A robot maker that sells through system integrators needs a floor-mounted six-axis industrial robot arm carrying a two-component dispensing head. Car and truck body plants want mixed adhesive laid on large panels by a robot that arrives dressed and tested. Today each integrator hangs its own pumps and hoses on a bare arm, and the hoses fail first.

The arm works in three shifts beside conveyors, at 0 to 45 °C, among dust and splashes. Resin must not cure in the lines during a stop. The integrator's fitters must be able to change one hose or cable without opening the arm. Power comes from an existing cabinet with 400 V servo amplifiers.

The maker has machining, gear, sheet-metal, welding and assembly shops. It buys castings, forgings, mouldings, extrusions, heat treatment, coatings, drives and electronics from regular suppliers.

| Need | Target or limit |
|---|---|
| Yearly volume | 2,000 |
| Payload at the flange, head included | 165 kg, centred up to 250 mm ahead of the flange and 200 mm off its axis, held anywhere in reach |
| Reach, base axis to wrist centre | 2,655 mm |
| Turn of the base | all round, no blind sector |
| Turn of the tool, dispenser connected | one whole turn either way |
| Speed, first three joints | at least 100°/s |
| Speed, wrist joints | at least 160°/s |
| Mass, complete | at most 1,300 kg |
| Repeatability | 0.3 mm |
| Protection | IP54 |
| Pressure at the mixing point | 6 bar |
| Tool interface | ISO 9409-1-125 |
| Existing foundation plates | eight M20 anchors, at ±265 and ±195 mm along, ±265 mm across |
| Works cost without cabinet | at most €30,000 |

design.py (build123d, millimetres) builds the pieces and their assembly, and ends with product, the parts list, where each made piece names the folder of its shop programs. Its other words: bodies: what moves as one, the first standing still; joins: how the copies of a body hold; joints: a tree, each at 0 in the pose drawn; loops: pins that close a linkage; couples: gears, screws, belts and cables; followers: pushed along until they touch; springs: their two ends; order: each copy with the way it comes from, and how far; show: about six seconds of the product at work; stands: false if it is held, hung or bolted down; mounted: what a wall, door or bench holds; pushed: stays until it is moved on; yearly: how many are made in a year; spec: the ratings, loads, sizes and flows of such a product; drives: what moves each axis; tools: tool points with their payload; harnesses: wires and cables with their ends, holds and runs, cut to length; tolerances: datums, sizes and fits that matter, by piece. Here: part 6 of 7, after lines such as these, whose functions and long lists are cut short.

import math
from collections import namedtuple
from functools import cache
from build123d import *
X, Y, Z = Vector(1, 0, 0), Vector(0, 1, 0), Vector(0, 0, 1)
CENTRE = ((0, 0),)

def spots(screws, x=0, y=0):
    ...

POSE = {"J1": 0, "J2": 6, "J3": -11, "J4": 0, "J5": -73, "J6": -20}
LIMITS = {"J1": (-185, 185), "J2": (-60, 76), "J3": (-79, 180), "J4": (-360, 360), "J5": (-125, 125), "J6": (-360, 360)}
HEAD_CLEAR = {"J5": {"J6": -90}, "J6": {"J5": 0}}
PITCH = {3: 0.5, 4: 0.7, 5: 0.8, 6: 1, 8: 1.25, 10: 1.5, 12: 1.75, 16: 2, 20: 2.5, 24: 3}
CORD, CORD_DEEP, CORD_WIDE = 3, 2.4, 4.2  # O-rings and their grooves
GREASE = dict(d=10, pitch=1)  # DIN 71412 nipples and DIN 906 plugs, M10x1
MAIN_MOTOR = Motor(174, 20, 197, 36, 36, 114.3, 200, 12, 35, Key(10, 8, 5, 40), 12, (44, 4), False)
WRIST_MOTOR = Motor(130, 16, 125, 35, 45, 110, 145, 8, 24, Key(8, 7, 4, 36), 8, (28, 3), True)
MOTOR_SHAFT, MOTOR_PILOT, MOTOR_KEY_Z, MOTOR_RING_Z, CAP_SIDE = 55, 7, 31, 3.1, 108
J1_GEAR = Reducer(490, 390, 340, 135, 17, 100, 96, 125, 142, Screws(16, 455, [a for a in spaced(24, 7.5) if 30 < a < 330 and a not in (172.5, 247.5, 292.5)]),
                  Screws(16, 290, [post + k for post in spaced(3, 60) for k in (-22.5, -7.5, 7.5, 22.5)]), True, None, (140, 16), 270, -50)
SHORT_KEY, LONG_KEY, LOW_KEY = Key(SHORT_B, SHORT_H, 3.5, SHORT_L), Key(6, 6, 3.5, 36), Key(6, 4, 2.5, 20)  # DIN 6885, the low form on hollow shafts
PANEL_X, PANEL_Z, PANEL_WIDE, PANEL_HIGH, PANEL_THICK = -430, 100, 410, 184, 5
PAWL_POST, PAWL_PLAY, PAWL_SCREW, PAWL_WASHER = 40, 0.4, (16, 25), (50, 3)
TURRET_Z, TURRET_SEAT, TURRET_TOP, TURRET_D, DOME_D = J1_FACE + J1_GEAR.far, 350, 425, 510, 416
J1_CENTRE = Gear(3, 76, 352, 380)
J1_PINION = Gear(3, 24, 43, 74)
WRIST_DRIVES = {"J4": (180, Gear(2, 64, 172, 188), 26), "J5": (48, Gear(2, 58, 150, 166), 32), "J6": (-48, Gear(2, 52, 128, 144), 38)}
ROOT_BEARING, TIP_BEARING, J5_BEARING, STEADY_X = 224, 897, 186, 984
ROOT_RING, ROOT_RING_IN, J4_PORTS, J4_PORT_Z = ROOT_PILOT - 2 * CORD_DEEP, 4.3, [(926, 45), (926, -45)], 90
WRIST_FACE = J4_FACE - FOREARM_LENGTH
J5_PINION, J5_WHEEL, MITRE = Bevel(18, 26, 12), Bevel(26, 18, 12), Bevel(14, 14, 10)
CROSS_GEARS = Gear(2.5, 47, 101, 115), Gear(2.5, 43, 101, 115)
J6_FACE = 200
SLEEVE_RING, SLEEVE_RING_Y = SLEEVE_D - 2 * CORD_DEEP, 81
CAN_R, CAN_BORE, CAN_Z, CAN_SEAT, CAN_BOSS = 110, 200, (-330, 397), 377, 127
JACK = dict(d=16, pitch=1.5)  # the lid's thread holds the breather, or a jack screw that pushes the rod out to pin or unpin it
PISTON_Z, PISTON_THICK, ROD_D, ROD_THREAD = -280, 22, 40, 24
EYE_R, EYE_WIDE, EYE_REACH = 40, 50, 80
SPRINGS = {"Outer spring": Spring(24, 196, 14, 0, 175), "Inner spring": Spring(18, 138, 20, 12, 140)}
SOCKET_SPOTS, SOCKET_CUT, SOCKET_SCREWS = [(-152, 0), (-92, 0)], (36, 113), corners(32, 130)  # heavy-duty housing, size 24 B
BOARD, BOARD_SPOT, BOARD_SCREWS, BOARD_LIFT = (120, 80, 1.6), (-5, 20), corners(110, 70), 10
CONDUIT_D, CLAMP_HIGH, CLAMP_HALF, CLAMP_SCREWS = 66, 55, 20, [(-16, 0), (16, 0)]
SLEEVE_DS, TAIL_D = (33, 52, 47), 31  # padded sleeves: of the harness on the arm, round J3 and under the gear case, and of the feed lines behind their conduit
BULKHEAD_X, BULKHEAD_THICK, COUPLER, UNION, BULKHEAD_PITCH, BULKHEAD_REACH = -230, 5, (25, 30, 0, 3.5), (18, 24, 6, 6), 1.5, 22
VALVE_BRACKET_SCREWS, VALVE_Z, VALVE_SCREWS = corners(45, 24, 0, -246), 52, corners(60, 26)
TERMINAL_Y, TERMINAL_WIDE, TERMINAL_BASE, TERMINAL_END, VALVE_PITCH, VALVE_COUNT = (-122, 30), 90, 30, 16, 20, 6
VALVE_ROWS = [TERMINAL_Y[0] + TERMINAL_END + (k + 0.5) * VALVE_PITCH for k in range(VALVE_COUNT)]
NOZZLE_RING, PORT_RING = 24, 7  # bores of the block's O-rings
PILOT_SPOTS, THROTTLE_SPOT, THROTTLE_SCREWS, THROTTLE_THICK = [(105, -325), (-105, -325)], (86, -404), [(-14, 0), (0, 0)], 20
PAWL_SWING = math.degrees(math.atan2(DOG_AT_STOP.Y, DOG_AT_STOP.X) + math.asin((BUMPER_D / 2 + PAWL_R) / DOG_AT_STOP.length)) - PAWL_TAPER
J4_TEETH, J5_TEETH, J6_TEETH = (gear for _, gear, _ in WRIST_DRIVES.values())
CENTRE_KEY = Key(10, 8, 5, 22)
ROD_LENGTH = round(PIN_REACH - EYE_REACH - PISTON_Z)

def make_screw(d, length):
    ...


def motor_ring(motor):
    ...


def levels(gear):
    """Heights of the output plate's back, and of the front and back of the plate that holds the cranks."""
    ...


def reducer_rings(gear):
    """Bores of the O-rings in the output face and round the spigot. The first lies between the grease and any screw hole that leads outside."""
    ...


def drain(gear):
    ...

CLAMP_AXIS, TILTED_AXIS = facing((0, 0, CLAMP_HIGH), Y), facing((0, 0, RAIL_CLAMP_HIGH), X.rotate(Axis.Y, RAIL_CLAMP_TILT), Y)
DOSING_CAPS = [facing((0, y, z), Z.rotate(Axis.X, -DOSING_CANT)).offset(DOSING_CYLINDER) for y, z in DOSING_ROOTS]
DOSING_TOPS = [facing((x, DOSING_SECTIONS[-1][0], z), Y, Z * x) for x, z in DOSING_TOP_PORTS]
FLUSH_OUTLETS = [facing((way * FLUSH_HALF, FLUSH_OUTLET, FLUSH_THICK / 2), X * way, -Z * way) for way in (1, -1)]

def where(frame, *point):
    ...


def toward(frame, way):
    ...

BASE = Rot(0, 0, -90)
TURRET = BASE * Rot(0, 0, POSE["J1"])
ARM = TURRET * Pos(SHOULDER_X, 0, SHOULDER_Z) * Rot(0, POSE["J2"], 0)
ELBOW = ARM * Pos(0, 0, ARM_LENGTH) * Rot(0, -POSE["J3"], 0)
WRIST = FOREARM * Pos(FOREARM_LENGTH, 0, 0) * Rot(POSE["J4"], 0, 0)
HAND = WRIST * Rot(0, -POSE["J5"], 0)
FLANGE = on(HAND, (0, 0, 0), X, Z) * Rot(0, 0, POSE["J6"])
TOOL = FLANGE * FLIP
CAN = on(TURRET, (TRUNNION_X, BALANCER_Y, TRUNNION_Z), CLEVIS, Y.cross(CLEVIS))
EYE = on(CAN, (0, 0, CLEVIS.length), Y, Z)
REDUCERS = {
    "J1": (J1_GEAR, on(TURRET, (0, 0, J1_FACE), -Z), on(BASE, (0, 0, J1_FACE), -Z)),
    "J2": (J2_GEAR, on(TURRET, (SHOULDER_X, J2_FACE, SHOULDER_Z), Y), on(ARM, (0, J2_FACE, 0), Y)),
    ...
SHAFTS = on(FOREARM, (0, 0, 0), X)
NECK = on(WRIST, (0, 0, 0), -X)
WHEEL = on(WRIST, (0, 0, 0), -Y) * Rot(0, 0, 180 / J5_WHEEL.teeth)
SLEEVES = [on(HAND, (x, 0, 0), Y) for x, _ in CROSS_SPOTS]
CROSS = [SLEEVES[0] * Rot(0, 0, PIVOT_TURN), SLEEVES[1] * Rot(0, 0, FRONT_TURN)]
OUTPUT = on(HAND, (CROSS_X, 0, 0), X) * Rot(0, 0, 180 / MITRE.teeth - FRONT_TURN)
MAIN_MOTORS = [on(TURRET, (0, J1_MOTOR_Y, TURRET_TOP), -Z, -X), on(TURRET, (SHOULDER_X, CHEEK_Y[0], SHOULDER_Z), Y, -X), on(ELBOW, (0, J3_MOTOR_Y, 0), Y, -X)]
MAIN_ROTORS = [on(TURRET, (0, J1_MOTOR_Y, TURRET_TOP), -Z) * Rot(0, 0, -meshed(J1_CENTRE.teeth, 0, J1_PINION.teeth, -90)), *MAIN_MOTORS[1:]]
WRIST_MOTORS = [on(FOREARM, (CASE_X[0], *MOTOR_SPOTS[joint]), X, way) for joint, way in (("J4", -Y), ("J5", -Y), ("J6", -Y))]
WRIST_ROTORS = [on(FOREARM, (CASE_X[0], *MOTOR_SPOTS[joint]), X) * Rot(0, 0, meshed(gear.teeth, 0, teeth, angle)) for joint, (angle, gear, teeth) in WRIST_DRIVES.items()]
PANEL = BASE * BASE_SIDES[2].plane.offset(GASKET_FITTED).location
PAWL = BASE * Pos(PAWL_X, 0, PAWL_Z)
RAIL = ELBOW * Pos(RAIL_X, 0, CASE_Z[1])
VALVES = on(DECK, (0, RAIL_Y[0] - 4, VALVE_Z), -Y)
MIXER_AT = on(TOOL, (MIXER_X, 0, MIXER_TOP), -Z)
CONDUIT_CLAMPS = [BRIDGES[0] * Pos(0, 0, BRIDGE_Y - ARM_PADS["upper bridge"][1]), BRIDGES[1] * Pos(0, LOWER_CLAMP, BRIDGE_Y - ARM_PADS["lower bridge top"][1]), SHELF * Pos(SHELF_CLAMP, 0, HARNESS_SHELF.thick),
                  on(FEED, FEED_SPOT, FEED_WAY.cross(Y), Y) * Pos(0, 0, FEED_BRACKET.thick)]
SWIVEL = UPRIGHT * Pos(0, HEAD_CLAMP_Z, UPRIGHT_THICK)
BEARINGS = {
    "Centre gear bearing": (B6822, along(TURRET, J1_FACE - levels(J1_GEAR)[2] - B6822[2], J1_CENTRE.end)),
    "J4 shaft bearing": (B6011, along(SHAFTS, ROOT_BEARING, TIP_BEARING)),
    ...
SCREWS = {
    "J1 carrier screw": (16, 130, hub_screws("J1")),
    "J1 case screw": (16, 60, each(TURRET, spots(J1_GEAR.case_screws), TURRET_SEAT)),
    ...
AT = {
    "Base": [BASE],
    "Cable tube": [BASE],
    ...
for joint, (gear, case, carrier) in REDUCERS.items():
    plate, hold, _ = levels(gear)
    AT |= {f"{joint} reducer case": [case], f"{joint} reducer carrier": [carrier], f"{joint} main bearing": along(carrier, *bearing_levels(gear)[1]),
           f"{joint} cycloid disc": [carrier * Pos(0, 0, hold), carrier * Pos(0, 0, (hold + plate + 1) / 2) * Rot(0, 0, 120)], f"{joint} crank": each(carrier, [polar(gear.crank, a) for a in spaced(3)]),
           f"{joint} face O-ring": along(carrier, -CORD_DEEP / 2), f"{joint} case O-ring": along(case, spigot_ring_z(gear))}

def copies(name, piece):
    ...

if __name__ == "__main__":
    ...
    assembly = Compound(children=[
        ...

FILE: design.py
        *copies("Elbow clamp screw", make_screw(*SCREWS["Elbow clamp screw"][:2])),  # Elbow clamp screw
        *copies("Guard screw", make_screw(*SCREWS["Guard screw"][:2])),  # Guard screw
        *copies("Conduit clamp screw", make_screw(*SCREWS["Conduit clamp screw"][:2])),  # Conduit clamp screw
        *copies("Bulkhead screw", make_screw(*SCREWS["Bulkhead screw"][:2])),  # Bulkhead screw
        *copies("Rail plate screw", make_screw(*SCREWS["Rail plate screw"][:2])),  # Rail plate screw
        *copies("Rail clamp screw", make_screw(*SCREWS["Rail clamp screw"][:2])),  # Rail clamp screw
        *copies("Rail screw", make_screw(*SCREWS["Rail screw"][:2])),  # Rail screw
        *copies("Feed bracket screw", make_screw(*SCREWS["Feed bracket screw"][:2])),  # Feed bracket screw
        *copies("Saddle screw", make_screw(*SCREWS["Saddle screw"][:2])),  # Saddle screw
        *copies("Tray screw", make_screw(*SCREWS["Tray screw"][:2])),  # Tray screw
        *copies("Deck screw", make_screw(*SCREWS["Deck screw"][:2])),  # Deck screw
        *copies("Pump screw", make_screw(*SCREWS["Pump screw"][:2])),  # Pump screw
        *copies("Valve terminal screw", make_screw(*SCREWS["Valve terminal screw"][:2])),  # Valve terminal screw
        *copies("Tool screw", make_screw(*SCREWS["Tool screw"][:2])),  # Tool screw
        *copies("Adapter screw", make_screw(*SCREWS["Adapter screw"][:2])),  # Adapter screw
        *copies("Strap screw", make_screw(*SCREWS["Strap screw"][:2])),  # Strap screw
        *copies("Throttle screw", make_screw(*SCREWS["Throttle screw"][:2])),  # Throttle screw
        *copies("Upright screw", make_screw(*SCREWS["Upright screw"][:2])),  # Upright screw
        *copies("Head screw", make_screw(*SCREWS["Head screw"][:2])),  # Head screw
        *copies("Pilot bar screw", make_screw(*SCREWS["Pilot bar screw"][:2])),  # Pilot bar screw
        *copies("Pilot valve screw", make_screw(*SCREWS["Pilot valve screw"][:2])),  # Pilot valve screw
        *copies("Mixer motor screw", make_screw(*SCREWS["Mixer motor screw"][:2])),  # Mixer motor screw
        *copies("Nozzle screw", make_screw(*SCREWS["Nozzle screw"][:2])),  # Nozzle screw
        *copies("Dosing valve screw", make_screw(*SCREWS["Dosing valve screw"][:2])),  # Dosing valve screw
        *copies("Flush valve screw", make_screw(*SCREWS["Flush valve screw"][:2])),  # Flush valve screw
    ])


# ---- Pieces
YELLOW, GREY, RED, BLACK, STEEL, SILVER, GOLD = "#e8cc12 paint", "#3c3e42 paint", "#d03a52 paint", "#141416 paint", "ground steel", "#c4c7cc paint", "#c99a2e anodised aluminium"
IRON, CAST_ALU, ALU, GEAR_STEEL, C45, SHEET = "ductile iron", "aluminium A356", "aluminium 6061-T6", "case-hardening steel 16MnCr5", "steel C45", "mild steel S235"


def made(material, finish, *names):
    return {name: {"folder": name.lower().replace(" ", "_"), "material": material, "finish": finish} for name in names}


def bought(what, finish, grams, material="steel", **more):
    return {"bought": what, "finish": finish, "material": material, "grams": grams, **more}


def threads(d, at, start, end, male=False, pitch=None):
    return [{"male": male, "d": d, "pitch": pitch or PITCH[d], "from": [x, y, start], "to": [x, y, end]} for x, y in at]


def port_threads(ports):
    return [{"male": False, "d": 6, "pitch": PITCH[6], "from": where(port.location), "to": where(port.location, 0, 0, -8)} for port in ports]


def key_piece(key):
    return bought(f"parallel key DIN6885 A {key.wide} x {key.high} x {key.length}, steel C45", "steel", round(key.wide * key.high * key.length * 0.0072))


# A tandem pump: one pair of gears meters the resin and one the hardener, at a fixed ratio; solvent passes the manifold at tank pressure
PUMP_PARTS = {"Metering pump": (RED, 3800), "Pump adapter": ("aluminium", 300), "Pump gearhead": ("#26282e paint", 1900), "Pump motor": (SILVER, 2600),
              "Pump brake": (SILVER, 900), "Pump shield": (BLACK, 300), "Pump sensor": ("stainless steel", 1200), "Sensor head": (BLACK, 150)}
SWIVEL_UNIT = "hinged swivel conduit clamp 66, with steel thread inserts and a grip sleeve that turns on two ball races"
PIECES = {
    **made(IRON, GREY, "Base"),
    **made(IRON, YELLOW, "Turret", "Lower arm", "Elbow housing", "Wrist body", "Tilting housing", "Balancer can", "Rod eye"),
    **made(CAST_ALU, YELLOW, "Forearm", "Oval cover", "Round cover"),
    **made(GEAR_STEEL, STEEL, "Centre gear", "J1 motor pinion", "J4 motor pinion", "J5 motor pinion", "J6 motor pinion", "J4 drive gear", "J5 drive gear", "J6 drive gear",
           "J5 bevel pinion", "J5 bevel wheel", "J6 bevel pinion", "J6 bevel wheel", "Cross shaft", "Pivot gear", "Front gear"),
    **made(C45, "steel", "Cable tube", "J4 shaft", "J5 shaft", "J6 shaft", "Neck spacer", "Coupling", "Cross sleeve", "Balancer piston"),
    **made(C45, "blackened steel", "Tool flange", "Trunnion pin", "Clevis pin"),
    **made("alloy steel 42CrMo4", "chrome", "Balancer rod"),
    **made("alloy steel 42CrMo4", "blackened steel", "Stop pin", "Stop dog"),
    **made("structural steel S355", "blackened steel", "Stop pawl"),
    **made("spring steel", "blackened steel", *SPRINGS),
    **made("acetal (POM)", "white plastic", "Spring guide"),
    **made(SHEET, YELLOW, "Harness clamp", "Cable saddle", "Cable cover", "Harness shelf", "Cable tray"),
    **made("structural steel S355", YELLOW, "Motor guard", "Saddle bracket", "Harness mast", "Balancer lid"),
    **made(SHEET, GREY, "Connector panel", "Tie bar", "Pilot bar"),
    **made(SHEET, "#9a9da2 paint", "Upper bridge", "Lower bridge", "Feed bracket", "Valve bracket", "Bulkhead"),
    **made(SHEET, SILVER, "Rail plate"),
    **made("aluminium 6063-T6", "aluminium", "Equipment rail"),
    **made(ALU, "#2c2c30 anodised aluminium", "Tool spacer"),
    **made(ALU, "#6c6e72 anodised aluminium", "Adapter plate", "Upright plate"),
    **made(ALU, GOLD, "Mixing block", "Lantern"),
    **made("stainless steel 420", "stainless steel", "Mixer"),
    **made("stainless steel 303", "stainless steel", "Nozzle"),
    **made("rubber NBR", "black rubber", "Oval gasket", "Panel gasket"),
    **made("FR4", "green plastic", "Encoder board"),
    **{name: {"bought": f"ISO4762 M{d}x{length}", "finish": "blackened steel"} for name, (d, length, _) in SCREWS.items()},
    **{f"{name} O-ring": {"bought": f"ORING {bore:g}x{CORD}"} for name, bore in (("Forearm", ROOT_RING), ("Sleeve", SLEEVE_RING), ("Nozzle", NOZZLE_RING), ("Port", PORT_RING))},
    "Dowel": {"bought": "ISO2338 10x24"},  # m6 in H7, drawn at its nominal size
    "Small dowel": {"bought": "ISO2338 8x20"},
    "Diamond pin": bought("diamond locating pin 10 x 25, hardened and ground, shank p6", "steel", 12),
    "Small diamond pin": bought("diamond locating pin 8 x 20, hardened and ground, shank p6", "steel", 7),
    "Guide pin": {"bought": "ISO2338 8x20"},
    "Forearm washer": {"bought": "ISO7089 M12", "finish": "blackened steel"},
    "J5 case washer": {"bought": "ISO7089 M10", "finish": "blackened steel"},
    "Eye set screw": {"bought": "ISO4026 M8x12"},
    "Piston nut": {"bought": "ISO4032 M24"},
    "Mixer set screw": {"bought": "ISO4026 M5x6"},
    "J1 pinion washer": bought("washer ISO 7094 12", "zinc steel", 43),
    "Wrist pinion washer": bought("washer ISO 7094 8", "zinc steel", 13),
    "Centre gear key": key_piece(CENTRE_KEY), "Long key": key_piece(LONG_KEY), "Low key": key_piece(LOW_KEY), "Short key": key_piece(SHORT_KEY),
    "Small shim": bought("shim ring 20 x 28 x 0.5, steel, DIN 988", "steel", 1.2),
    "Large shim": bought("shim ring 55 x 68 x 0.5, steel, DIN 988", "steel", 5),
    "Wave spring": bought("wave spring washer for bearing 6011, 89 x 82 x 0.8, free height 6, 200 N", "blackened steel", 6, "spring steel", flexible=True),
    "Steady bearing": bought("drawn cup needle bearing HK2016-2RS, sealed both sides, 20 x 26 x 16", STEEL, 18, "bearing steel"),
    "Pawl screw": bought("socket screw M16 x 25, 10.9, with captive washer 50 x 3", "zinc steel", 125, threads=threads(PAWL_SCREW[0], CENTRE, 0, PAWL_WASHER[1] - PAWL_SCREW[1], True)),
    "Guide band": bought("split piston guide ring 200 x 195 x 15, PTFE and bronze", "#6a5a48 plastic", 70, "PTFE"),
    "Breather": bought("breather plug M16x1.5 with sintered filter", "brass", 38, "brass", threads=threads(JACK["d"], CENTRE, 0, -10, True, JACK["pitch"])),
    "Cable boot": bought("conical cable boot, 90 to 44", "black rubber", 65, "rubber NBR"),
    "Boot clamp": bought("stepless ear hose clamp, 94 to 97, band 7 x 0.8", STEEL, 14, "stainless steel 304"),
    "Rail cap": bought("end cap for profile 45 x 90", "black plastic", 14, "PA6"),
    "Slot nut": bought("slot nut M8 for profile slot 10", "zinc steel", 22, threads=threads(8, CENTRE, -1, -11)),
    "Slot clip": bought("cover clip for profile slot 10", "black plastic", 1, "PA6"),
    "Rail block": bought("cover cap 45 x 45 for profile slot 10", "black plastic", 10, "PA6"),
    "Clamp liner": bought("slit cable protection sleeve 46 x 52 x 64, with flared collars, 60 Shore A", "black rubber", 42, "rubber NBR"),
    "Coupler": bought("M23 bulkhead coupler, M25x1.5, 630 V, IP67, insert to suit its cable", "nickel", 110, "brass", threads=threads(COUPLER[0], CENTRE, 0, -BULKHEAD_REACH, True, BULKHEAD_PITCH)),

    "Coupler nut": bought("hex lock nut M25x1.5, 30 across flats, 3.5 high", "nickel", 9, "brass", threads=threads(COUPLER[0], CENTRE, 0, COUPLER[3], pitch=BULKHEAD_PITCH)),
    "Hose union": bought("bulkhead hose union M18x1.5", "stainless steel", 60, "stainless steel 304", threads=threads(UNION[0], CENTRE, 0, -BULKHEAD_REACH, True, BULKHEAD_PITCH)),
    "Union nut": bought("hex lock nut M18x1.5, 24 across flats, 6 high", "stainless steel", 12, "stainless steel 304", threads=threads(UNION[0], CENTRE, 0, UNION[3], pitch=BULKHEAD_PITCH)),
    "Small circlip": bought("shaft circlip DIN 471 20 x 1.2, groove 19 x 1.3", "blackened steel", 1.3, "spring steel"),
    "Large circlip": bought("shaft circlip DIN 471 55 x 2, groove 52 x 2.15", "blackened steel", 11, "spring steel"),
    "J4 bearing circlip": bought("bore circlip DIN 472 90 x 3, groove 93.5 x 3.15", "blackened steel", 31, "spring steel"),
    "J5 bearing circlip": bought("bore circlip DIN 472 62 x 2, groove 65 x 2.15", "blackened steel", 11, "spring steel"),
    "J6 bearing circlip": bought("bore circlip DIN 472 42 x 1.75, groove 44.5 x 1.85", "blackened steel", 5.4, "spring steel"),
    "Mixer circlip": bought("bore circlip DIN 472 32 x 1.2, groove 33.7 x 1.3", "blackened steel", 2.2, "spring steel"),
    "Mixer support ring": bought("support ring 22 x 32 x 2, steel, DIN 988", "steel", 6.6),
    "Forearm seal": bought("rotary shaft seal 60 x 80 x 8, type A, fkm", "black rubber", 32, "rubber FKM"),
    "J4 nose seal": bought("slim rotary shaft seal 40 x 47 x 4, fkm", "black rubber", 4, "rubber FKM"),
    "J4 carrier seal": bought("rotary shaft seal 40 x 52 x 7, type A, fkm", "black rubber", 12, "rubber FKM"),
    "J1 lip seal": bought("rotary shaft seal 90 x 115 x 12, type A, fkm", "black rubber", 75, "rubber FKM"),
    "J5 lip seal": bought("rotary shaft seal 65 x 85 x 8, type A, fkm", "black rubber", 35, "rubber FKM"),
    "Mixer seal": bought("pressure shaft seal 20 x 32 x 7, PTFE lip in an fkm jacket, 25 bar", "black rubber", 8, "rubber FKM"),
    "Rod bush": bought("wrapped bronze bush with grease pockets 40 x 44 x 20", "bronze", 40, "bronze"),
    "Trunnion bush": bought("wrapped bronze bush with grease pockets 35 x 39 x 20", "bronze", 35, "bronze"),
    "Bumper": bought("urethane buffer sleeve 40 x 56 x 32, 95 Shore A", "black plastic", 45, "polyurethane"),
    "Grease nipple": bought("grease nipple M10x1, DIN 71412 A", "zinc steel", 6, threads=threads(10, CENTRE, -5.5, 0, True, 1)),
    "Grease plug": bought("taper screw plug DIN906 M10x1", "blackened steel", 4, threads=threads(10, CENTRE, 0, -8, True, 1)),
    "Standoff": bought("hexagon standoff M3 x 10, male and female", "brass", 2, "brass", threads=threads(3, CENTRE, 0, -PANEL_THICK, True) + threads(3, CENTRE, BOARD_LIFT, 3)),
    "Panel socket": bought("heavy-duty bulkhead socket, size 24 B, modular insert, 690 V, leading PE contact, IP65", "#8c9094 paint", 340, "aluminium"),
    "Battery box": bought("panel battery box for 4 D cells, 6 V, with flange seal, IP65", "black plastic", 150, "ABS"),
    "Battery lid": bought("battery box lid with contacts and seal", "black plastic", 40, "ABS"),
    "D cell": bought("alkaline cell LR20, 1.5 V", "nickel", 140),
    "Air port": bought("bulkhead push-in fitting M16x1, 8 mm tube", "nickel", 40, "brass", threads=threads(16, CENTRE, 0, -20, True, 1)),
    "Air port nut": bought("panel nut M16x1", "nickel", 5, "brass", threads=threads(16, CENTRE, 0, 5, pitch=1)),
    "Conduit clamp": bought("hinged conduit clamp 66, with steel thread inserts", "black plastic", 170, "PA6", threads=threads(8, CLAMP_SCREWS, 0, 17)),
    "Tilted clamp": bought("hinged conduit clamp 66 on an angled foot, 20 degrees, with steel thread inserts", "black plastic", 180, "PA6", threads=threads(8, CLAMP_SCREWS, 0, 17)),
    "Swivel clamp": bought(SWIVEL_UNIT, "black plastic", 160, "PA6", threads=threads(8, CLAMP_SCREWS, 0, 17)),
    "Swivel sleeve": bought(SWIVEL_UNIT, "black plastic", 70, "PA6"),
    "Valve terminal": bought("valve terminal, six 5/2 valves, 24 V 6 W", "#8a8c90 paint", 1600, "aluminium", threads=threads(6, VALVE_SCREWS, 0, 14)),
    "Valve solenoid": bought("valve terminal, six 5/2 valves, 24 V 6 W", "black plastic", 50, "PA6"),
    "Junction box": bought("flanged junction box with M23 and M17 hybrid sockets, 630 V, and two M12 sensor sockets", "#77797e plastic", 450, "PC"),
    **{name: bought("servo gear metering pump for resin and hardener, 200 V 750 W, with flow and pressure sensors and a solvent way in its manifold", *look) for name, look in PUMP_PARTS.items()},
    **{name: bought("mixer servomotor 200 V 200 W, 3000 rpm", finish, grams) for name, finish, grams in (("Mixer motor", SILVER, 800), ("Mixer encoder", BLACK, 150), ("Mixer rotor", "steel", 300))},
    "Dosing valve": bought("pneumatic needle dosing valve, seat at the tip of its nose", RED, 1100, "aluminium", threads=port_threads(DOSING_CAPS + DOSING_TOPS)),
    "Throttle block": bought("exhaust throttle valve with silencer, brass block body, 4 mm tube", "brass", 210, "brass", threads=threads(5, THROTTLE_SCREWS, 0, 10)),
    "Hose strap": bought("hook-and-loop hose strap 24 wide on a screw-on saddle, M5 insert", "black plastic", 12, "PA6", threads=threads(5, CENTRE, 0, 10)),
    "Elbow fitting": bought("push-in elbow M6, 6 mm tube", "black plastic", 12, "PA6", threads=threads(6, CENTRE, 0, -5, True)),
    "Flush valve": bought("flush valve for solvent and air, with a check valve on each inlet and two wash outlets", GOLD, 220, "aluminium", threads=port_threads(FLUSH_OUTLETS)),
    "Pilot valve": bought("pneumatic pilot valve 5/2", BLACK, 170, "aluminium", threads=threads(4, [(0, -12), (0, 12)], 0, 10)),
    "Needle": bought("dispensing tip M6", "#3a9ad0 plastic", 2, "PP", threads=threads(6, CENTRE, 0, -7, True))}
PIECES["Balancer rod"]["threads"] = threads(ROD_THREAD, CENTRE, -20, -PISTON_THICK - 24, True) + threads(ROD_THREAD, CENTRE, ROD_LENGTH + 7, ROD_LENGTH + 32, True)
PIECES["Rod eye"]["threads"] = [{"male": False, "d": ROD_THREAD, "pitch": PITCH[ROD_THREAD], "from": [-EYE_REACH, 0, 0], "to": [38 - EYE_REACH, 0, 0]}]
for name, ((bore, outside, wide), _) in BEARINGS.items():
    kind = "sealed both sides" if name.startswith("J") and name.split()[1] in ("shaft", "pinion") else "open"  # sealed ones part the grease baths
    kind = "sealed both sides" if name == "Mixer bearing" else f"{kind}, clearance C4"  # two tight rings take up to 0.026 of it
    for ring, share in (("inner", 0.35), ("outer", 0.65)):
        PIECES[f"{name} {ring}"] = bought(f"ball bearing {bore} x {outside} x {wide}, {kind}", STEEL, round(share * 0.0042 * wide * (outside**2 - bore**2)), "bearing steel")
for size, motor, what, grams in (("Main", MAIN_MOTOR, "AC servomotor 400 V 5.5 kW, 30 N m at stall, 4000 rpm at most, with brake and absolute encoder", (17000, 6500, 5000, 250, 150)),
                                 ("Wrist", WRIST_MOTOR, "AC servomotor 400 V 2.5 kW, 10 N m at stall, 4000 rpm at most, with brake and absolute encoder", (5800, 2000, 2000, 250, 150))):
    for part, finish, mass in zip(("motor", "rotor", "brake", "encoder", "encoder cap"), (BLACK, "steel", BLACK, "aluminium", "#c01820 plastic"), grams):
        PIECES[f"{size} {part}"] = bought(what, finish, mass)
    PIECES[f"{size} rotor"]["threads"] = threads(motor.end_screw, CENTRE, MOTOR_SHAFT, MOTOR_SHAFT - 28)
    PIECES[f"{size} motor key"] = key_piece(motor.key)
    PIECES[f"{size} motor O-ring"] = {"bought": f"ORING {motor_ring(motor)}x{CORD}"}

# Reducers: ratio, rated N m, grams of each part
REDUCER_PARTS = ("reducer case", "reducer carrier", "main bearing", "cycloid disc", "crank", "input gear")
RATINGS = {"J1": (58, 3900, (42000, 39000, 1400, 8300, 1800, 3000)), "J2": (208, 5400, (14500, 32000, 1000, 6300, 1800, 750)), "J3": (192, 4100, (10000, 16500, 570, 3200, 950, 2400)),
           "J4": (51, 1000, (5500, 7800, 250, 1600, 300, 380)), "J5": (51, 1000, (3400, 7200, 220, 1400, 270, 230)), "J6": (71, 500, (2400, 2800, 100, 500, 55, 130))}
for joint, (ratio, torque, masses) in RATINGS.items():
    gear = REDUCERS[joint][0]
    for part, grams in zip(REDUCER_PARTS, masses):
        PIECES[f"{joint} {part}"] = bought(f"cycloidal reducer {gear.flange}, {ratio} to 1, {torque} N m", (YELLOW if joint == "J2" else BLACK) if part == "reducer case" else "blackened steel" if part == "reducer carrier" else STEEL, grams)
    if not gear.through:
        PIECES[f"{joint} reducer carrier"]["threads"] = threads(gear.hub_screws.d, spots(gear.hub_screws), 0, levels(gear)[0] + 1)
    if gear.drain:
        PIECES[f"{joint} reducer case"]["threads"] = [{"male": False, **GREASE, "from": where(drain(gear).location), "to": where(drain(gear).location, 0, 0, -9)}]
    for name, bore in zip(("face", "case"), reducer_rings(gear)):
        PIECES[f"{joint} {name} O-ring"] = {"bought": f"ORING {bore}x{CORD}"}
PIECES["J1 reducer case"]["threads"] += threads(16, [(x, -y) for x, y in spots(J1_GEAR.case_screws)], -J1_GEAR.far, 34 - J1_GEAR.far)


def named(*names):
    """Copies by name: a piece's name stands for all its copies, "Name-2" for one, "Name-2:5" for a run of them."""
    out = []
    for name in names:
        piece, _, run = name.rpartition("-") if name not in AT else (name, "", f"1:{len(AT[name])}")
        out += [f"{piece}-{k}" for k in range(int(run.split(":")[0]), int(run.split(":")[-1]) + 1)]
    return out


def stator(size, k):
    return [f"{size} {part}-{k}" for part in ("motor", "brake", "encoder", "encoder cap")]


def carrier_parts(joint):
    return [f"{joint} {part}" for part in ("reducer carrier", "main bearing", "cycloid disc", "crank")]


def carrier_side(joint):
    return [*carrier_parts(joint), f"{joint} face O-ring", f"{joint} carrier screw"]


def case_side(joint):
    return [f"{joint} {part}" for part in ("reducer case", "case O-ring", "case screw")]


BODIES = {
    "base": named("Base", *carrier_side("J1")),
    "stop pawl": named("Stop pawl"),
    "turret": named("Turret", *case_side("J1"), *case_side("J2"), *stator("Main", 1), *stator("Main", 2), "Main motor O-ring-1:2", "J1 motor screw", "J2 motor screw", "J1 lip seal", "Centre gear bearing outer-2",
                    "Trunnion pin", "Pin screw-1:8", "Harness mast", "Mast screw", "Harness shelf", "Shelf screw", "Conduit clamp-3", "Bulkhead screw", "Grease nipple-1:2", "Grease plug-1:2",
                    "Grease nipple-5:6", "Grease plug-11", "Stop dog", "Bumper-3", "Bulkhead", "Coupler", "Coupler nut", "Hose union", "Union nut"),
    "lower arm": named("Lower arm", *carrier_side("J2"), *carrier_side("J3"), "Bumper-1:2", "Bumper screw", "Clevis pin", "Pin screw-9:12", "Harness clamp", "Cable cover", "Upper bridge", "Lower bridge",
                       "Arm clamp screw", "Conduit clamp-1:2", "Conduit clamp screw-1:4", "Stop pin", "Grease nipple-7", "Clamp liner-1"),
    "balancer": named("Balancer can", "Balancer lid", "Balancer lid screw", "Breather", "Rod bush-1", "Trunnion bush", *SPRINGS),
    "balancer rod": named("Balancer rod", "Balancer piston", "Spring guide", "Guide pin", "Guide band", "Piston nut", "Rod eye", "Eye set screw", "Rod bush-2:3"),
    "forearm": named("Elbow housing", "Forearm", "Forearm screw", "Diamond pin-1", *case_side("J3"), *case_side("J4"), *stator("Main", 3), "Main motor O-ring-3", "J3 motor screw",
                     *stator("Wrist", "1:3"), "Wrist motor O-ring", "Wrist motor screw", "J4 shaft bearing outer", "Motor guard", "Guard screw", "Saddle bracket", "Elbow clamp screw",
                     "Grease nipple-3:4", "Grease plug-3:4", "Grease plug-9:10", "Forearm O-ring", "Equipment rail", "Rail screw", "Cable tray", "Tray screw", "Feed bracket", "Valve bracket", "Valve terminal", "Valve terminal screw",
                     "Junction box", "Deck screw", "Conduit clamp-4", "Tilted clamp", "Conduit clamp screw-5:6", "Rail clamp screw", *PUMP_PARTS, "Pump screw", "Forearm washer", "Wave spring", "Grease plug-14", "Rail cap",
                     "J4 bearing circlip", "Forearm seal", "Clamp liner-2:3", "Rail plate", "Rail plate screw", "Slot nut", "Slot clip", "Rail block", "Feed bracket screw", "Cable saddle", "Saddle screw", "Valve solenoid"),
    "wrist": named("Wrist body", *carrier_side("J4"), *carrier_side("J5"), "Diamond pin-2", "J5 pinion bearing outer", "J5 wheel bearing outer", "J5 support bearing outer", "J5 lip seal", "J4 carrier seal"),
    "hand": named("Tilting housing", *case_side("J5"), *case_side("J6"), "Cross sleeve", "Sleeve screw", "Pivot shaft bearing outer", "Front shaft bearing outer", "J5 support bearing inner",
                  "Sleeve O-ring", "Oval gasket", "Oval cover", "Oval cover screw", "Round cover", "Grease plug-5:8", "Grease plug-12:13", "Grease nipple-8", "J5 case washer", "J5 holding screw", "Diamond pin-3:4"),
    "flange": named("Tool flange", *carrier_side("J6"), "J6 wheel bearing outer", "Dowel", "Tool spacer", "Adapter plate", "Tool screw", "Upright plate", "Upright screw", "Swivel clamp", "Head screw",
                    "Pilot bar", "Pilot bar screw", "Pilot valve", "Pilot valve screw", "Mixing block", "Lantern", "Mixer seal", "Mixer motor", "Mixer encoder", "Mixer motor screw", "Nozzle", "Nozzle screw",
                    "Needle", "Dosing valve", "Dosing valve screw", "Elbow fitting", "Flush valve", "Flush valve screw", "Nozzle O-ring", "Port O-ring", "Small dowel", "Small diamond pin", "Mixer bearing outer",
                    "Mixer support ring", "Mixer circlip", "Adapter screw", "Throttle block", "Throttle screw", "Hose strap", "Strap screw"),
    "swivel": named("Swivel sleeve"),
    "mixer": named("Mixer rotor", "Mixer", "Mixer set screw", "Mixer bearing inner", "Small circlip-8"),
    "centre gear": named("J1 input gear", "Centre gear", "Centre gear key", "Centre gear bearing inner"),
    "J1 rotor": named("Main rotor-1", "Main motor key-1", "J1 motor pinion", "J1 pinion washer", "J1 pinion screw"),
    "J2 rotor": named("Main rotor-2", "Main motor key-2", "J2 input gear", "Input gear screw-1"),
    "J3 rotor": named("Main rotor-3", "Main motor key-3", "J3 input gear", "Input gear screw-2"),
    **{f"{joint} rotor": named(f"{joint} motor pinion", *(f"Wrist {part}-{k}" for part in ("rotor", "motor key", "pinion washer", "pinion screw"))) for k, joint in enumerate(WRIST_DRIVES, 1)},
    "J4 shaft": named("J4 shaft", "J4 drive gear", "J4 input gear", "Large circlip-2", "Low key-1:2", "J4 shaft bearing inner", "J5 shaft bearing outer", "J5 bearing circlip", "J4 nose seal"),
    "J5 shaft": named("J5 shaft", "J5 drive gear", "Low key-3", "Steady bearing", "Large shim", "J5 shaft bearing inner", "J6 shaft bearing outer", "J5 bevel pinion", "J5 pinion bearing inner", "Neck spacer", "Large circlip-1",
                      "J6 pinion bearing outer", "J6 bearing circlip"),
    "J6 shaft": named("J6 shaft", "J6 drive gear", "Short key-1", "Small shim-3", "Small shim-6", "Small circlip-1:2", "Small circlip-7", "J6 shaft bearing inner", "Coupling", "J6 bevel pinion", "J6 pinion bearing inner"),
    "J5 wheel": named("J5 bevel wheel", "J5 input gear", "Long key", "Small shim-4", "Small shim-7", "Small circlip-3", "J5 wheel bearing inner"),
    "pivot shaft": named("Cross shaft-1", "Pivot gear", "Short key-2", "Small shim-1", "Small shim-8", "Small circlip-4", "Pivot shaft bearing inner"),
    "front shaft": named("Cross shaft-2", "Front gear", "Short key-3", "Small shim-2", "Small shim-9", "Small circlip-5", "Front shaft bearing inner"),
    "J6 wheel": named("J6 bevel wheel", "J6 input gear", "Short key-4", "Small shim-5", "Small shim-10", "Small circlip-6", "J6 wheel bearing inner")}


def hinge(name, parent, frame, way, moves=None):
    span = {"range": [limit - POSE[name] for limit in LIMITS[name]]} if name in LIMITS else {}
    if name in HEAD_CLEAR:
        span["after"] = {other: angle - POSE[other] for other, angle in HEAD_CLEAR[name].items()}
    return {"name": name, "type": "hinge", "on": parent, "moves": moves or name, "at": where(frame), "axis": toward(frame, way), **span}


JOINTS = [
    hinge("J1", "base", TURRET * Pos(0, 0, TURRET_Z), Z, "turret"),
    hinge("J2", "turret", ARM, Y, "lower arm"),
    hinge("J3", "lower arm", ELBOW, -Y, "forearm"),
    hinge("J4", "forearm", WRIST * Pos(WRIST_FACE, 0, 0), X, "wrist"),
    hinge("J5", "wrist", HAND, -Y, "hand"),
    hinge("J6", "hand", FLANGE * Pos(0, 0, J6_FACE), Z, "flange"),
    hinge("balancer", "turret", CAN, Y),
    {**hinge("stop pawl", "base", PAWL, Z), "range": [-round(PAWL_SWING, 1), round(PAWL_SWING, 1)]},
    {"name": "balancer rod", "type": "slide", "on": "balancer", "moves": "balancer rod", "at": where(CAN, 0, 0, CAN_SEAT), "axis": toward(CAN, Z)},
    hinge("centre gear", "turret", TURRET * Pos(0, 0, J1_CENTRE.start), -Z),
    *[hinge(f"{joint} rotor", parent, rotor, Z) for joint, parent, rotor in zip(POSE, ["turret"] * 2 + ["forearm"] * 4, MAIN_ROTORS + WRIST_ROTORS)],
    hinge("J4 shaft", "forearm", SHAFTS * Pos(0, 0, ROOT_BEARING), Z),
    # The nested shafts run in each other and in the wrist, and the two wheels in their reducers' carriers; each is hinged on the link that its turn is counted from
    hinge("J5 shaft", "forearm", SHAFTS * Pos(0, 0, J5_TEETH.end), Z),
    hinge("J6 shaft", "forearm", SHAFTS * Pos(0, 0, J6_TEETH.end), Z),
    hinge("J5 wheel", "hand", WHEEL, Z),
    hinge("pivot shaft", "hand", CROSS[0], Z),
    hinge("front shaft", "hand", CROSS[1], Z),
    hinge("J6 wheel", "hand", OUTPUT, Z),
    hinge("mixer", "flange", MIXER_AT, Z),
    {**hinge("swivel", "flange", SWIVEL * CLAMP_AXIS.location, Z), "holds_by": "load"}]  # the conduit turns it


def geared(follows, drive, ratio, *between):
    return {"follows": follows, "drive": drive, "ratio": ratio, "between": named(*between)}


def reduced(follows, joint, ratio):
    return {**geared(follows, joint, ratio, f"{joint} input gear", f"{joint} crank-1"), "unit": True}


RATIO = {joint: rating[0] for joint, rating in RATINGS.items()}
# The J5 shaft also turns once with each turn of J4, and the J6 shaft with J4 and J5. The J5 bevels' ratio holds the hand's own turn
COUPLES = [
    reduced("centre gear", "J1", RATIO["J1"]), geared("J1 rotor", "centre gear", -J1_CENTRE.teeth / J1_PINION.teeth, "J1 motor pinion", "Centre gear"),
    reduced("J2 rotor", "J2", RATIO["J2"]), reduced("J3 rotor", "J3", RATIO["J3"]), reduced("J4 shaft", "J4", RATIO["J4"]),
    reduced("J5 wheel", "J5", -RATIO["J5"]), geared("J5 shaft", "J5 wheel", (1 - 1 / RATIO["J5"]) * J5_WHEEL.teeth / J5_PINION.teeth, "J5 bevel pinion", "J5 bevel wheel"),
    reduced("J6 wheel", "J6", RATIO["J6"]), geared("front shaft", "J6 wheel", -1, "Cross shaft-2", "J6 bevel wheel"),
    geared("pivot shaft", "front shaft", -CROSS_GEARS[1].teeth / CROSS_GEARS[0].teeth, "Pivot gear", "Front gear"), geared("J6 shaft", "pivot shaft", 1, "J6 bevel pinion", "Cross shaft-1"),
    *[geared(f"{joint} rotor", f"{joint} shaft", -gear.teeth / teeth, f"{joint} motor pinion", f"{joint} drive gear") for joint, (_, gear, teeth) in WRIST_DRIVES.items()]]

# Motor and copy, rated and peak N m at the joint, degrees a second, and the axis that turns the motor too.
# Rated is the lesser of the reducer's rating and the motor's torque through its gearing at 70 to 80%; the balancer takes up to 5.8 kN m more off J2 leaning ahead, and 4.8 leaning back.
# The J6 motor turns with J4 as well as with J5
DRIVES = [{"joint": joint, "by": [f"{size} motor-{k}", f"{size} rotor-{k}"], "rated": rated, "peak": peak, "speed": speed, "brake": True, **({"with": other} if other else {})}
          for joint, size, k, rated, peak, speed, other in (("J1", "Main", 1, 3900, 9700, 130, None), ("J2", "Main", 2, 4950, 12400, 115, None), ("J3", "Main", 3, 4100, 10200, 125, None),
                                                            ("J4", "Wrist", 1, 940, 2400, 180, None), ("J5", "Wrist", 2, 940, 2400, 180, "J4"), ("J6", "Wrist", 3, 490, 1200, 260, "J5"))]
DRIVES.append({"joint": "mixer", "by": named("Mixer motor", "Mixer rotor"), "rated": 0.64, "peak": 1.9, "speed": 18000})

PRESSED = [
    ("Cable tube", "Base"), ("J1 lip seal", "Turret"), ("J5 lip seal", "Wrist body"), ("Mixer seal", "Mixing block"), ("Rod bush-1", "Balancer can"), ("Rod bush-2:3", "Rod eye"), ("Trunnion bush", "Balancer can"),
    ("Centre gear bearing inner", "J1 input gear"), ("Centre gear bearing outer-1", "J1 reducer carrier"), ("Stop dog", "Turret"), ("Rail cap", "Equipment rail"),
    ("J4 shaft bearing inner", "J4 shaft"), ("J4 shaft bearing outer-1", "Forearm"), ("J4 drive gear", "J4 shaft"), ("J4 input gear", "J4 shaft"), ("J5 drive gear", "J5 shaft"),
    ("J5 shaft bearing inner", "J5 shaft"), ("J5 shaft bearing outer", "J4 drive gear"), ("J6 shaft bearing inner", "J6 shaft"), ("J6 shaft bearing outer", "J5 drive gear"),
    ("J5 pinion bearing inner", "J5 bevel pinion"), ("Steady bearing", "J5 shaft"), ("J6 pinion bearing inner", "J6 bevel pinion"), ("J6 pinion bearing outer", "J5 bevel pinion"),
    ("Coupling", "J6 bevel pinion"), ("J5 wheel bearing inner", "J5 bevel wheel"), ("J5 wheel bearing outer", "J5 reducer carrier"),
    ("Pivot shaft bearing inner", "Cross shaft-1"), ("Pivot shaft bearing outer", "Cross sleeve-1"), ("Front shaft bearing inner", "Cross shaft-2"), ("Front shaft bearing outer", "Cross sleeve-2"),
    ("J6 wheel bearing inner", "J6 bevel wheel"), ("J6 wheel bearing outer", "J6 reducer carrier"), ("J5 support bearing inner", "Cross sleeve-1"), ("J5 support bearing outer", "Wrist body"),
    ("J6 drive gear", "J6 shaft"), ("Pivot gear", "Cross shaft-1"), ("Front gear", "Cross shaft-2"), ("J5 input gear", "J5 bevel wheel"), ("J6 input gear", "J6 bevel wheel"),
    ("Diamond pin-1", "Elbow housing"), ("Diamond pin-2", "J4 reducer carrier"), ("Dowel", "Tool flange"), ("Diamond pin-3:4", "Tilting housing"),
    ("Small diamond pin", "J6 reducer carrier"), ("Small dowel-1:2", "Tool spacer"), ("Small dowel-3:4", "Adapter plate"), ("Mixer bearing inner", "Mixer"), ("Cable boot", "Cable tube"),
    ("Forearm seal", "Forearm"), ("J4 nose seal", "J4 shaft"), ("J4 carrier seal", "J4 reducer carrier"), ("Spring guide", "Balancer piston"), ("Guide pin", "Balancer piston"),
    ("Slot clip", "Equipment rail"), ("Rail block", "Equipment rail")]
CLIPPED = [
    ("Small circlip-1", "J6 shaft"), ("Small circlip-2", "J6 bevel pinion"), ("Small circlip-3", "J5 bevel wheel"), ("Small circlip-4", "Cross shaft-1"), ("Small circlip-5", "Cross shaft-2"),
    ("Small circlip-6", "J6 bevel wheel"), ("Small circlip-7", "J6 bevel pinion"), ("Small circlip-8", "Mixer"), ("Large circlip-1", "J5 bevel pinion"), ("Large circlip-2", "J4 shaft"), ("Guide band", "Balancer piston"),
    ("J4 bearing circlip", "Forearm"), ("J5 bearing circlip", "J4 drive gear"), ("J6 bearing circlip", "J5 drive gear"), ("Mixer circlip", "Mixing block"), ("Bumper-3", "Stop dog")]
CLAMPED = [("Boot clamp", "Cable boot")]


# ---- Order of assembly
def lay(*names):
    return {"put": named(*names)}


def put(frame, way, travel, *names):
    return {"put": [copy for name in names for copy in ([name] if name[0] == "@" else named(name))], "from": toward(frame, way), "travel": travel}


def drive_in(*names):
    """Steps for screws, fittings and other parts that go in along their own z."""
    out = []
    for name in names:
        ways = {}
        for copy in named(name):
            piece, _, k = copy.rpartition("-")
            ways.setdefault(tuple(round(v, 4) for v in toward(AT[piece][int(k) - 1], Z)), (AT[piece][int(k) - 1], []))[1].append(copy)
        out += [put(place, Z, SCREWS[piece][1] + 5 if piece in SCREWS else 25, *batch) for place, batch in ways.values()]
    return out


def reach_in(name, frame):
    """Steps for a ring of screws or washers that come in from the side, behind a wider link."""
    outward = [(frame.inverse() * place).position for place in AT[name]]
    return [{"put": [copy], "path": [toward(frame, Z * (SCREWS[name][1] + 5 if name in SCREWS else 10)), toward(frame, Vector(way.X, way.Y).normalized() * 160)]} for copy, way in zip(named(name), outward)]


def key_in(*names):
    return [put(AT[copy.rpartition("-")[0]][int(copy.rpartition("-")[2]) - 1], Z if "Short" in copy else X, 12, copy) for copy in named(*names)]


def aside(name, *steps):
    return {"group": name, "steps": list(steps)}


def bearing(name, k=1):
    return f"{name} bearing inner-{k}", f"{name} bearing outer-{k}"


def reducer_unit(joint):
    frame = REDUCERS[joint][1]
    return [lay(f"{joint} reducer case", *carrier_parts(joint)), put(frame, Z, 10, f"{joint} face O-ring"), put(frame, -Z, 90, f"{joint} case O-ring")]


def motor_unit(joint, size, k, *pinion):
    frame = AT[f"{size} rotor"][k - 1]
    return aside(f"{joint} motor", lay(*stator(size, k), f"{size} rotor-{k}"), put(frame, Z, 70, f"{size} motor O-ring-{k}"), *key_in(f"{size} motor key-{k}"), *[put(frame, Z, 140, name) for name in pinion])


def cross_unit(name, k, gear):
    frame = SLEEVES[k - 1]
    return [aside(f"{name} and shim", lay(f"Cross shaft-{k}"), put(frame, Z, 90, f"Small shim-{k}")),
            aside(name, lay(f"Cross sleeve-{k}"), put(frame, -Z, 55, f"Sleeve O-ring-{k}"), put(frame, -Z, 20, *bearing(name)), put(frame, Z, 20, *bearing(name, 2)), put(frame, -Z, 90, f"@{name} and shim"), *key_in(f"Short key-{k + 1}")),
            put(frame, Z, 100, f"@{name}"), *drive_in(f"Sleeve screw-{4 * k - 3}:{4 * k}"), put(frame, Z, 30, gear), put(frame, Z, 10, f"Small shim-{k + 7}"), put(frame, Z, 10, f"Small circlip-{k + 3}")]


def shaft_unit(joint, travel, key):
    """A wrist shaft goes in from the rear with its bearing; the circlip follows while pliers still reach it, then key and gear."""
    return [put(SHAFTS, -Z, travel, f"@{joint} shaft"), put(SHAFTS, -Z, 45, f"{joint} bearing circlip"),
            {"put": named(key), "path": [toward(SHAFTS, X * 4), toward(SHAFTS, -Z * 40)]}, put(SHAFTS, -Z, 40, f"{joint} drive gear")]


def clamp_on(bracket, k, screws):
    return aside(bracket, lay(bracket), *drive_in(f"Conduit clamp-{k}", f"Conduit clamp screw-{screws}"))


ORDER = [
    lay("Base"), put(BASE, Z, 40, "Cable tube"), put(BASE, Z, 30, "Stop pawl"), put(BASE, Z, 30, "Pawl screw"),
    aside("J1 reducer", *reducer_unit("J1"), put(BASE, Z, 50, *bearing("Centre gear"))), put(BASE, Z, 240, "@J1 reducer"), *drive_in("J1 carrier screw"),
    aside("centre gear", lay("J1 input gear"), *key_in("Centre gear key"), put(BASE, Z, 50, "Centre gear"), put(BASE, Z, 20, *bearing("Centre gear", 2))),
    aside("turret", lay("Turret"), put(BASE, -Z, 80, "Stop dog"), put(BASE, -Z, 40, "Bumper-3")),
    put(BASE, Z, 140, "@centre gear"), put(BASE, Z, 240, "@turret"), *drive_in("J1 case screw"), put(BASE, Z, 35, "J1 lip seal"), *drive_in("Cable boot", "Boot clamp", "Grease nipple-1:2", "Grease plug-1:2", "Grease plug-11"),
    motor_unit("J1", "Main", 1, "J1 motor pinion", "J1 pinion washer", "J1 pinion screw"), put(BASE, Z, 90, "@J1 motor"), *drive_in("J1 motor screw"),
    aside("J2 reducer", *reducer_unit("J2")), put(TURRET, Y, 170, "@J2 reducer"), *drive_in("J2 case screw"),
    motor_unit("J2", "Main", 2, "J2 input gear", "Input gear screw-1"), put(TURRET, -Y, 95, "@J2 motor"), *drive_in("J2 motor screw", "Harness mast", "Mast screw"),
    aside("Harness shelf", lay("Bulkhead"), *drive_in("Coupler", "Coupler nut", "Hose union", "Union nut", "Harness shelf", "Conduit clamp-3", "Bulkhead screw")), put(BASE, Z, 20, "@Harness shelf"), *drive_in("Shelf screw"),
    *[aside(f"stop {k}", lay(f"Stop pin-{k}"), put(ARM, Y, 90, f"Bumper-{k}")) for k in (1, 2)],
    aside("lower arm", lay("Lower arm"), put(ARM, -Y, 60, "@stop 1"), put(ARM, -Y, 60, "@stop 2"), *drive_in("Bumper screw")), put(ARM, Y, 60, "@lower arm"), *drive_in("J2 carrier screw"),
    aside("piston", lay("Balancer rod"), put(CAN, -Z, 105, "Balancer piston"), put(CAN, -Z, 30, "Piston nut"), put(CAN, -Z, 30, "Guide band"),
          put(CAN, Z, 720, "Spring guide"), *drive_in("Guide pin")),
    aside("eye", lay("Rod eye"), put(EYE, -Z, 30, "Rod bush-2"), put(EYE, Z, 30, "Rod bush-3")),
    # A press holds the springs down while the eye is screwed on. A jack screw in the lid then pushes the eye out to its pin, and makes way for the breather
    aside("balancer", lay("Balancer can"), put(CAN, Z, 45, "Rod bush-1"), *drive_in("Trunnion bush"), *[put(CAN, -Z, 720, name) for name in SPRINGS], put(CAN, -Z, 780, "@piston"),
          put(CAN, Z, 40, "@eye"), put(CAN, -Z, 20, "Balancer lid"), *drive_in("Balancer lid screw", "Eye set screw")),
    {"put": ["@balancer"], "path": [toward(CAN, -Z * 320)]}, put(TURRET, Y, 90, "Trunnion pin-1"), put(TURRET, -Y, 90, "Trunnion pin-2"), put(ARM, Y, 150, "Clevis pin"), *drive_in("Pin screw", "Grease nipple-5:7", "Breather"),
    aside("J3 reducer", *reducer_unit("J3")), motor_unit("J3", "Main", 3, "J3 input gear", "Input gear screw-2"),
    aside("elbow", lay("Elbow housing"), put(ELBOW, Y, 210, "@J3 reducer"), *drive_in("J3 case screw", "Grease nipple-3:4", "Grease plug-3:4", "Grease plug-14"), put(ELBOW, -Y, 200, "@J3 motor"),
          *drive_in("J3 motor screw", "Diamond pin-1")),
    put(ELBOW, -Y, 70, "@elbow"), *drive_in("J3 carrier screw"),
    aside("J4 reducer", *reducer_unit("J4"), put(SHAFTS, Z, 35, "J4 carrier seal")),
    aside("J4 shaft", lay("J4 shaft"), put(SHAFTS, -Z, 50, *bearing("J4 shaft")), put(SHAFTS, Z, 10, "J4 nose seal")),
    aside("J5 shaft", lay("J5 shaft"), put(SHAFTS, -Z, 45, *bearing("J5 shaft")), put(SHAFTS, Z, 80, "Steady bearing")),
    aside("J6 shaft", lay("J6 shaft"), put(SHAFTS, -Z, 45, *bearing("J6 shaft"))),
    aside("forearm", lay("Forearm"), put(SHAFTS, -Z, 45, "Forearm seal-1"), put(SHAFTS, Z, 95, "Forearm seal-2"), *shaft_unit("J4", 750, "Low key-1"),
          put(SHAFTS, Z, 85, "Wave spring"), put(SHAFTS, Z, 80, *bearing("J4 shaft", 2)), {"put": ["Low key-2"], "path": [toward(SHAFTS, X * 10), toward(SHAFTS, Z * 60)]},
          put(SHAFTS, Z, 60, "J4 input gear"), put(SHAFTS, Z, 35, "Large circlip-2"), *shaft_unit("J5", 900, "Low key-3"), *shaft_unit("J6", 950, "Short key-1"), put(SHAFTS, -Z, 10, "Small circlip-1"),
          put(SHAFTS, Z, 145, "@J4 reducer"), *drive_in("J4 case screw", "Diamond pin-2", "Grease plug-9:10"), put(SHAFTS, -Z, 110, "Forearm O-ring")),
    put(SHAFTS, Z, 110, "@forearm"), *reach_in("Forearm washer", SHAFTS), *reach_in("Forearm screw", SHAFTS),
    *[step for k, joint in enumerate(WRIST_DRIVES, 1) for step in (
        motor_unit(joint, "Wrist", k, f"{joint} motor pinion", f"Wrist pinion washer-{k}", f"Wrist pinion screw-{k}"), put(SHAFTS, -Z, 100, f"@{joint} motor"), *drive_in(f"Wrist motor screw-{4 * k - 3}:{4 * k}"))],
    aside("J6 pinion", lay("J6 bevel pinion"), put(NECK, Z, 160, "Small shim-3"), put(NECK, Z, 160, *bearing("J6 pinion")), put(NECK, Z, 150, *bearing("J6 pinion", 2)), put(NECK, Z, 140, "Small shim-6"),
          put(NECK, Z, 140, "Small circlip-2"), put(NECK, Z, 55, "Small circlip-7"), put(NECK, Z, 55, "Coupling")),
    aside("J5 pinion", lay("J5 bevel pinion"), put(NECK, Z, 170, "Large shim-1"), put(NECK, Z, 170, *bearing("J5 pinion")), put(NECK, Z, 150, "Neck spacer"), put(NECK, Z, 30, *bearing("J5 pinion", 2)),
          put(NECK, Z, 10, "Large shim-2"), put(NECK, Z, 10, "Large circlip-1"), put(NECK, -Z, 190, "@J6 pinion")),
    aside("J5 wheel", lay("J5 bevel wheel"), put(WHEEL, Z, 100, "Small shim-4")),
    aside("J5 reducer", *reducer_unit("J5"), put(WHEEL, -Z, 20, *bearing("J5 wheel")), put(WHEEL, Z, 60, *bearing("J5 wheel", 2)),
          put(WHEEL, -Z, 100, "@J5 wheel"), {"put": ["Long key-1"], "path": [toward(WHEEL, X * 4), toward(WHEEL, Z * 50)]}, put(WHEEL, Z, 50, "J5 input gear"), put(WHEEL, Z, 10, "Small shim-7"), put(WHEEL, Z, 10, "Small circlip-3")),
    aside("J6 wheel", lay("J6 bevel wheel"), put(OUTPUT, Z, 60, "Small shim-5"), *key_in("Short key-4"), put(OUTPUT, Z, 60, "J6 input gear")),
    aside("J6 reducer", *reducer_unit("J6"), *drive_in("Small diamond pin"), put(OUTPUT, -Z, 40, *bearing("J6 wheel")), put(OUTPUT, -Z, 60, "@J6 wheel"),
          put(OUTPUT, Z, 25, *bearing("J6 wheel", 2)), put(OUTPUT, Z, 10, "Small shim-10"), put(OUTPUT, Z, 10, "Small circlip-6")),
    # The dowel is pressed into the loose flange on an anvil, so that no press force passes the J6 main bearings
    aside("tool flange", lay("Tool flange"), *drive_in("Dowel")),
    aside("wrist", lay("Wrist body"), put(NECK, Z, 250, "@J5 pinion"), put(WRIST, Y, 25, *bearing("J5 support")), put(WRIST, Y, 15, "J5 lip seal"), put(HAND, X, 230, "Tilting housing"),
          *cross_unit("Pivot shaft", 1, "Pivot gear"), *cross_unit("Front shaft", 2, "Front gear"), *drive_in("Diamond pin-3:4"), put(HAND, -Y, 90, "@J5 reducer"), *drive_in("J5 carrier screw", "J5 holding screw"),
          put(HAND, -Y, 50, "Round cover"), *drive_in("J5 case washer", "J5 case screw", "Oval gasket", "Oval cover", "Oval cover screw", "Grease plug-5:8"), put(HAND, X, 60, "@J6 reducer"),
          *drive_in("J6 case screw", "Grease nipple-8", "Grease plug-12:13"), put(FLANGE, Z, 25, "@tool flange"), *drive_in("J6 carrier screw")),
    put(WRIST, X, 70, "@wrist"), *reach_in("J4 carrier screw", SHAFTS),
    aside("panel", lay("Connector panel"), *drive_in("Panel socket"), put(PANEL, Z, 70, "Battery box"), *drive_in("Socket screw", "Air port"), put(PANEL, -Z, 25, "Air port nut"),
          *drive_in("Standoff", "Encoder board", "Board screw", "Tie bar", "Tie bar screw", "Earth screw")),
    *drive_in("Panel gasket", "Base earth screw", "Saddle bracket", "Elbow clamp screw", "Feed bracket", "Feed bracket screw", "Conduit clamp-4", "Conduit clamp screw-5:6", "Motor guard", "Guard screw"),
    put(PANEL, Z, 270, "@panel"), *drive_in("Panel screw"), put(PANEL, Z, 70, "D cell"), *drive_in("Battery lid", "Battery lid screw", "Clamp liner", "Harness clamp", "Cable saddle", "Saddle screw", "Cable cover"),
    clamp_on("Upper bridge", 1, "1:2"), put(ARM, Y, 50, "@Upper bridge"), clamp_on("Lower bridge", 2, "3:4"), put(ARM, Y, 50, "@Lower bridge"), *drive_in("Arm clamp screw"),
    aside("rail", lay("Equipment rail"), put(RAIL, -Y, 150, "Slot nut-2"), put(RAIL, -Y, 100, "Slot nut-1"),
          *drive_in("Rail plate", "Rail plate screw", "Slot clip", "Rail block", "Rail cap", "Tilted clamp", "Rail clamp screw", "Cable tray", "Tray screw")), put(RAIL, Z, 50, "@rail"),

    *drive_in("Rail screw", "Valve bracket", "Junction box", "Deck screw"), put(VALVES, Z, 25, "Valve terminal", "Valve solenoid"), *drive_in("Valve terminal screw"), put(RAIL, Z, 30, *PUMP_PARTS), *drive_in("Pump screw"),
    aside("mixer shaft", lay("Mixer"), put(MIXER_AT, Z, 110, *bearing("Mixer")), put(MIXER_AT, Z, 100, "Small circlip-8")),
    # The set screw is tightened through the lantern's window, while the mixer is pushed up from the open chamber until its bearing lies on the sleeve
    aside("mixing head", lay("Mixing block"), *drive_in("Nozzle O-ring", "Port O-ring"), *[put(TOOL, Z, 100, f"Mixer {part}") for part in ("seal", "support ring", "circlip")],
          put(TOOL, Z, 175, "@mixer shaft"), put(TOOL, Z, 125, "Lantern"), put(TOOL, Z, 35, "Mixer motor", "Mixer encoder", "Mixer rotor"),
          *drive_in("Mixer motor screw", "Mixer set screw"), put(TOOL, -Z, 15, "Nozzle"),
          *drive_in("Nozzle screw", "Needle", "Dosing valve", "Dosing valve screw", "Flush valve", "Flush valve screw", "Elbow fitting")),
    aside("adapter", lay("Adapter plate"), *drive_in("Small dowel-3:4")),
    aside("head", lay("Upright plate"), put(TOOL, -X, 20, "@adapter"), *drive_in("Upright screw", "Pilot bar", "Pilot bar screw", "Pilot valve", "Pilot valve screw"),
          put(SWIVEL, Z, 25, "Swivel clamp", "Swivel sleeve"), *drive_in("Throttle block", "Throttle screw", "Hose strap", "Strap screw"),
          put(TOOL, X, 80, "@mixing head"), *drive_in("Head screw")),
    aside("spacer", lay("Tool spacer"), *drive_in("Small dowel-1:2")),
    put(TOOL, -Z, 25, "@spacer"), *drive_in("Tool screw"), put(TOOL, -Z, 20, "@head"), *drive_in("Adapter screw")]


# ---- Wiring
def end(copy, by, frame, point=(0, 0, 0), way=Z, **more):
    return {"on": named(copy)[0], "by": by, "at": where(frame, *point), "out": toward(frame, way), **more}


def hold(frame, point, way, **by):
    return {**by, "at": where(frame, *point), "along": toward(frame, way)}


def via(frame, *points):
    return [where(frame, *point) for point in points]


def covered(cover, *run):
    return {"via": list(run), "cover": cover}


def cable(kind, start, stop, nets, colours, amps, first=1, pins=None, far_pins=None, **more):
    pairs = zip(pins, far_pins or pins) if pins else [(first + k, 1 + k) for k in range(len(nets))]
    return {"kind": kind, "from": start, "to": stop, "cores": [[net, str(a), str(b), colour, load] for net, (a, b), colour, load in zip(nets, pairs, colours, amps)], **more}


def motor_cores(k, wire, amps, pins):
    """The loose cores of one motor: three phases and earth, and its brake's pair."""
    sizes, loads = [wire] * 4 + ["0.5 mm2"] * 2, [amps] * 3 + [0, 0.4, 0.4]
    return [[f"{net}{k}", f"power.{6 * k - 5 + n}", f"power {k}.{pin}", f"{size} flex 600 V {colour.split()[0]}", load]
            for n, (net, pin, size, colour, load) in enumerate(zip(POWER_NETS, pins, sizes, POWER_COLOURS, loads))]


def hose(kind, d, start, stop):
    return {"kind": kind, "d": d, "from": start, "to": stop}


def jumper(name, start, stop, length, points, line):
    return {"name": name, "ends": {"a": start, "b": stop}, "runs": [["a", length, *points, "b"]], "cables": [line]}


def panel_socket(k, pins, amps):
    return end("Connector panel", f"heavy-duty {pins}", PANEL, (*SOCKET_SPOTS[k - 1], PANEL_THICK - 14), -Z, drawn=f"Panel socket-{k}", amps=amps)


def valve_port(k, way):
    return end("Valve terminal", "fitting", VALVES, (way.X * (TERMINAL_WIDE / 2 + 8), VALVE_ROWS[k], TERMINAL_BASE / 2), way)


def elbow_port(k):
    return end(f"Elbow fitting-{k}", "fitting", AT["Elbow fitting"][k - 1], (0, 26, 19), Y)


def conduit_hold(k):
    return hold(CONDUIT_CLAMPS[k - 1], (0, 0, CLAMP_HIGH), Y, by=f"Conduit clamp-{k}")


# Standard power inserts, earth on the leading contact: M23 with 5 + PE poles, M23 with 3 + PE + 4, M17 with 3 + PE + 4, and M-coded M12 with 5 + PE
POWER_NETS = ["U", "V", "W", "PE", "BKP", "BKM"]
PINS_6, PINS_8, PINS_M17, PINS_M12 = [1, 2, 6, "PE", 4, 5], [1, 4, 3, "PE", "A", "B"], [1, 2, 3, "PE", *"ABCD"], [1, 2, 3, "PE", 4, 5]
POLES = {MAIN_MOTOR: 6, WRIST_MOTOR: 8}  # no plug of a main motor fits a wrist motor
AXIS_CODING = "insert turned to its axis's own coding, and the axis number on a sleeve"
POWER_COLOURS = ["brown", "black", "grey", "green-yellow", "white 0.5 mm2", "blue 0.5 mm2"]
SIGNAL_COLOURS = ["red", "black", "pink", "green", "yellow", "blue", "white", "brown"]
VALVE_NETS = [*[f"RO{k}" for k in range(1, 7)], "24V", "0V"]
SENSOR_CABLE = cable("4x0.25 screened cable, yellow", "a", "b", ["24V", "SIGNAL", "0V"], ["brown", "white", "blue"], [0.05] * 3, d=6)
# The conduits are smooth rubber hose, squeezed by their clamps
SLEEVE, CONDUIT = "grey sleeve", f"sleeve {CONDUIT_D - 1}"
ARM_SLEEVE, LOOP_SLEEVE, ELBOW_SLEEVE = (f"{SLEEVE} {d - 1}" for d in SLEEVE_DS)
SERVOS = [(f"{size} motor-{k}", f"{size} encoder cap-{k}", frame, motor) for size, motor, frames in (("Main", MAIN_MOTOR, MAIN_MOTORS), ("Wrist", WRIST_MOTOR, WRIST_MOTORS)) for k, frame in enumerate(frames, 1)]
# Branches to the motors: breakout, free length, way
BRANCHES = {
    "power 1": ("turret", 350, via(TURRET, (-190, -30, 670), (-240, -110, 607))), "encoder 1": ("turret", 265, via(TURRET, (-165, -40, 712), (-180, -115, 678))),
    "power 2": ("turret", 435, via(TURRET, (-110, -78, 722), (20, -178, 722))), "encoder 2": ("turret", 535, via(TURRET, (-125, -85, 730), (30, -248, 715))),
    "power 3": ("elbow", 275, via(ELBOW, (-245, -200, 65))), "encoder 3": ("elbow", 260, via(ELBOW, (-210, -245, 62))),
    "power 4": ("elbow", 275, via(ELBOW, (-205, -192, 178))), "encoder 4": ("elbow", 280, via(ELBOW, (-245, -150, 175))),
    "power 5": ("elbow", 475, via(ELBOW, (-275, -120, 200), (-200, -30, 285))), "encoder 5": ("elbow", 545, via(ELBOW, (-290, -130, 165), (-280, 10, 262))),
    "power 6": ("elbow", 355, via(ELBOW, (-245, -115, 135))), "encoder 6": ("elbow", 445, via(ELBOW, (-265, -140, 120), (-265, 10, 148)))}

# The dispenser's lines keep out of the robot's harness. Its hose pack, which belongs to the cell, hangs in a free loop outside J1 and plugs into the bulkhead;
# from there each cable and hose runs in the conduit to a plug or union of its own, and can be changed alone.
FEED_HOSES = {"resin": (12, (14, -118, 100)), "hardener": (12, (-14, -118, 100)), "solvent": (8, (-14, -118, 126))}  # diameter, port on the pump's manifold
FEED_PLUGS = {"pump": "M23 6", "pump encoder": "M23 9", "box": "M23 12"}
FEED_HARNESS = {
    "name": "Feed conduit", "after": "Pump screw-1",
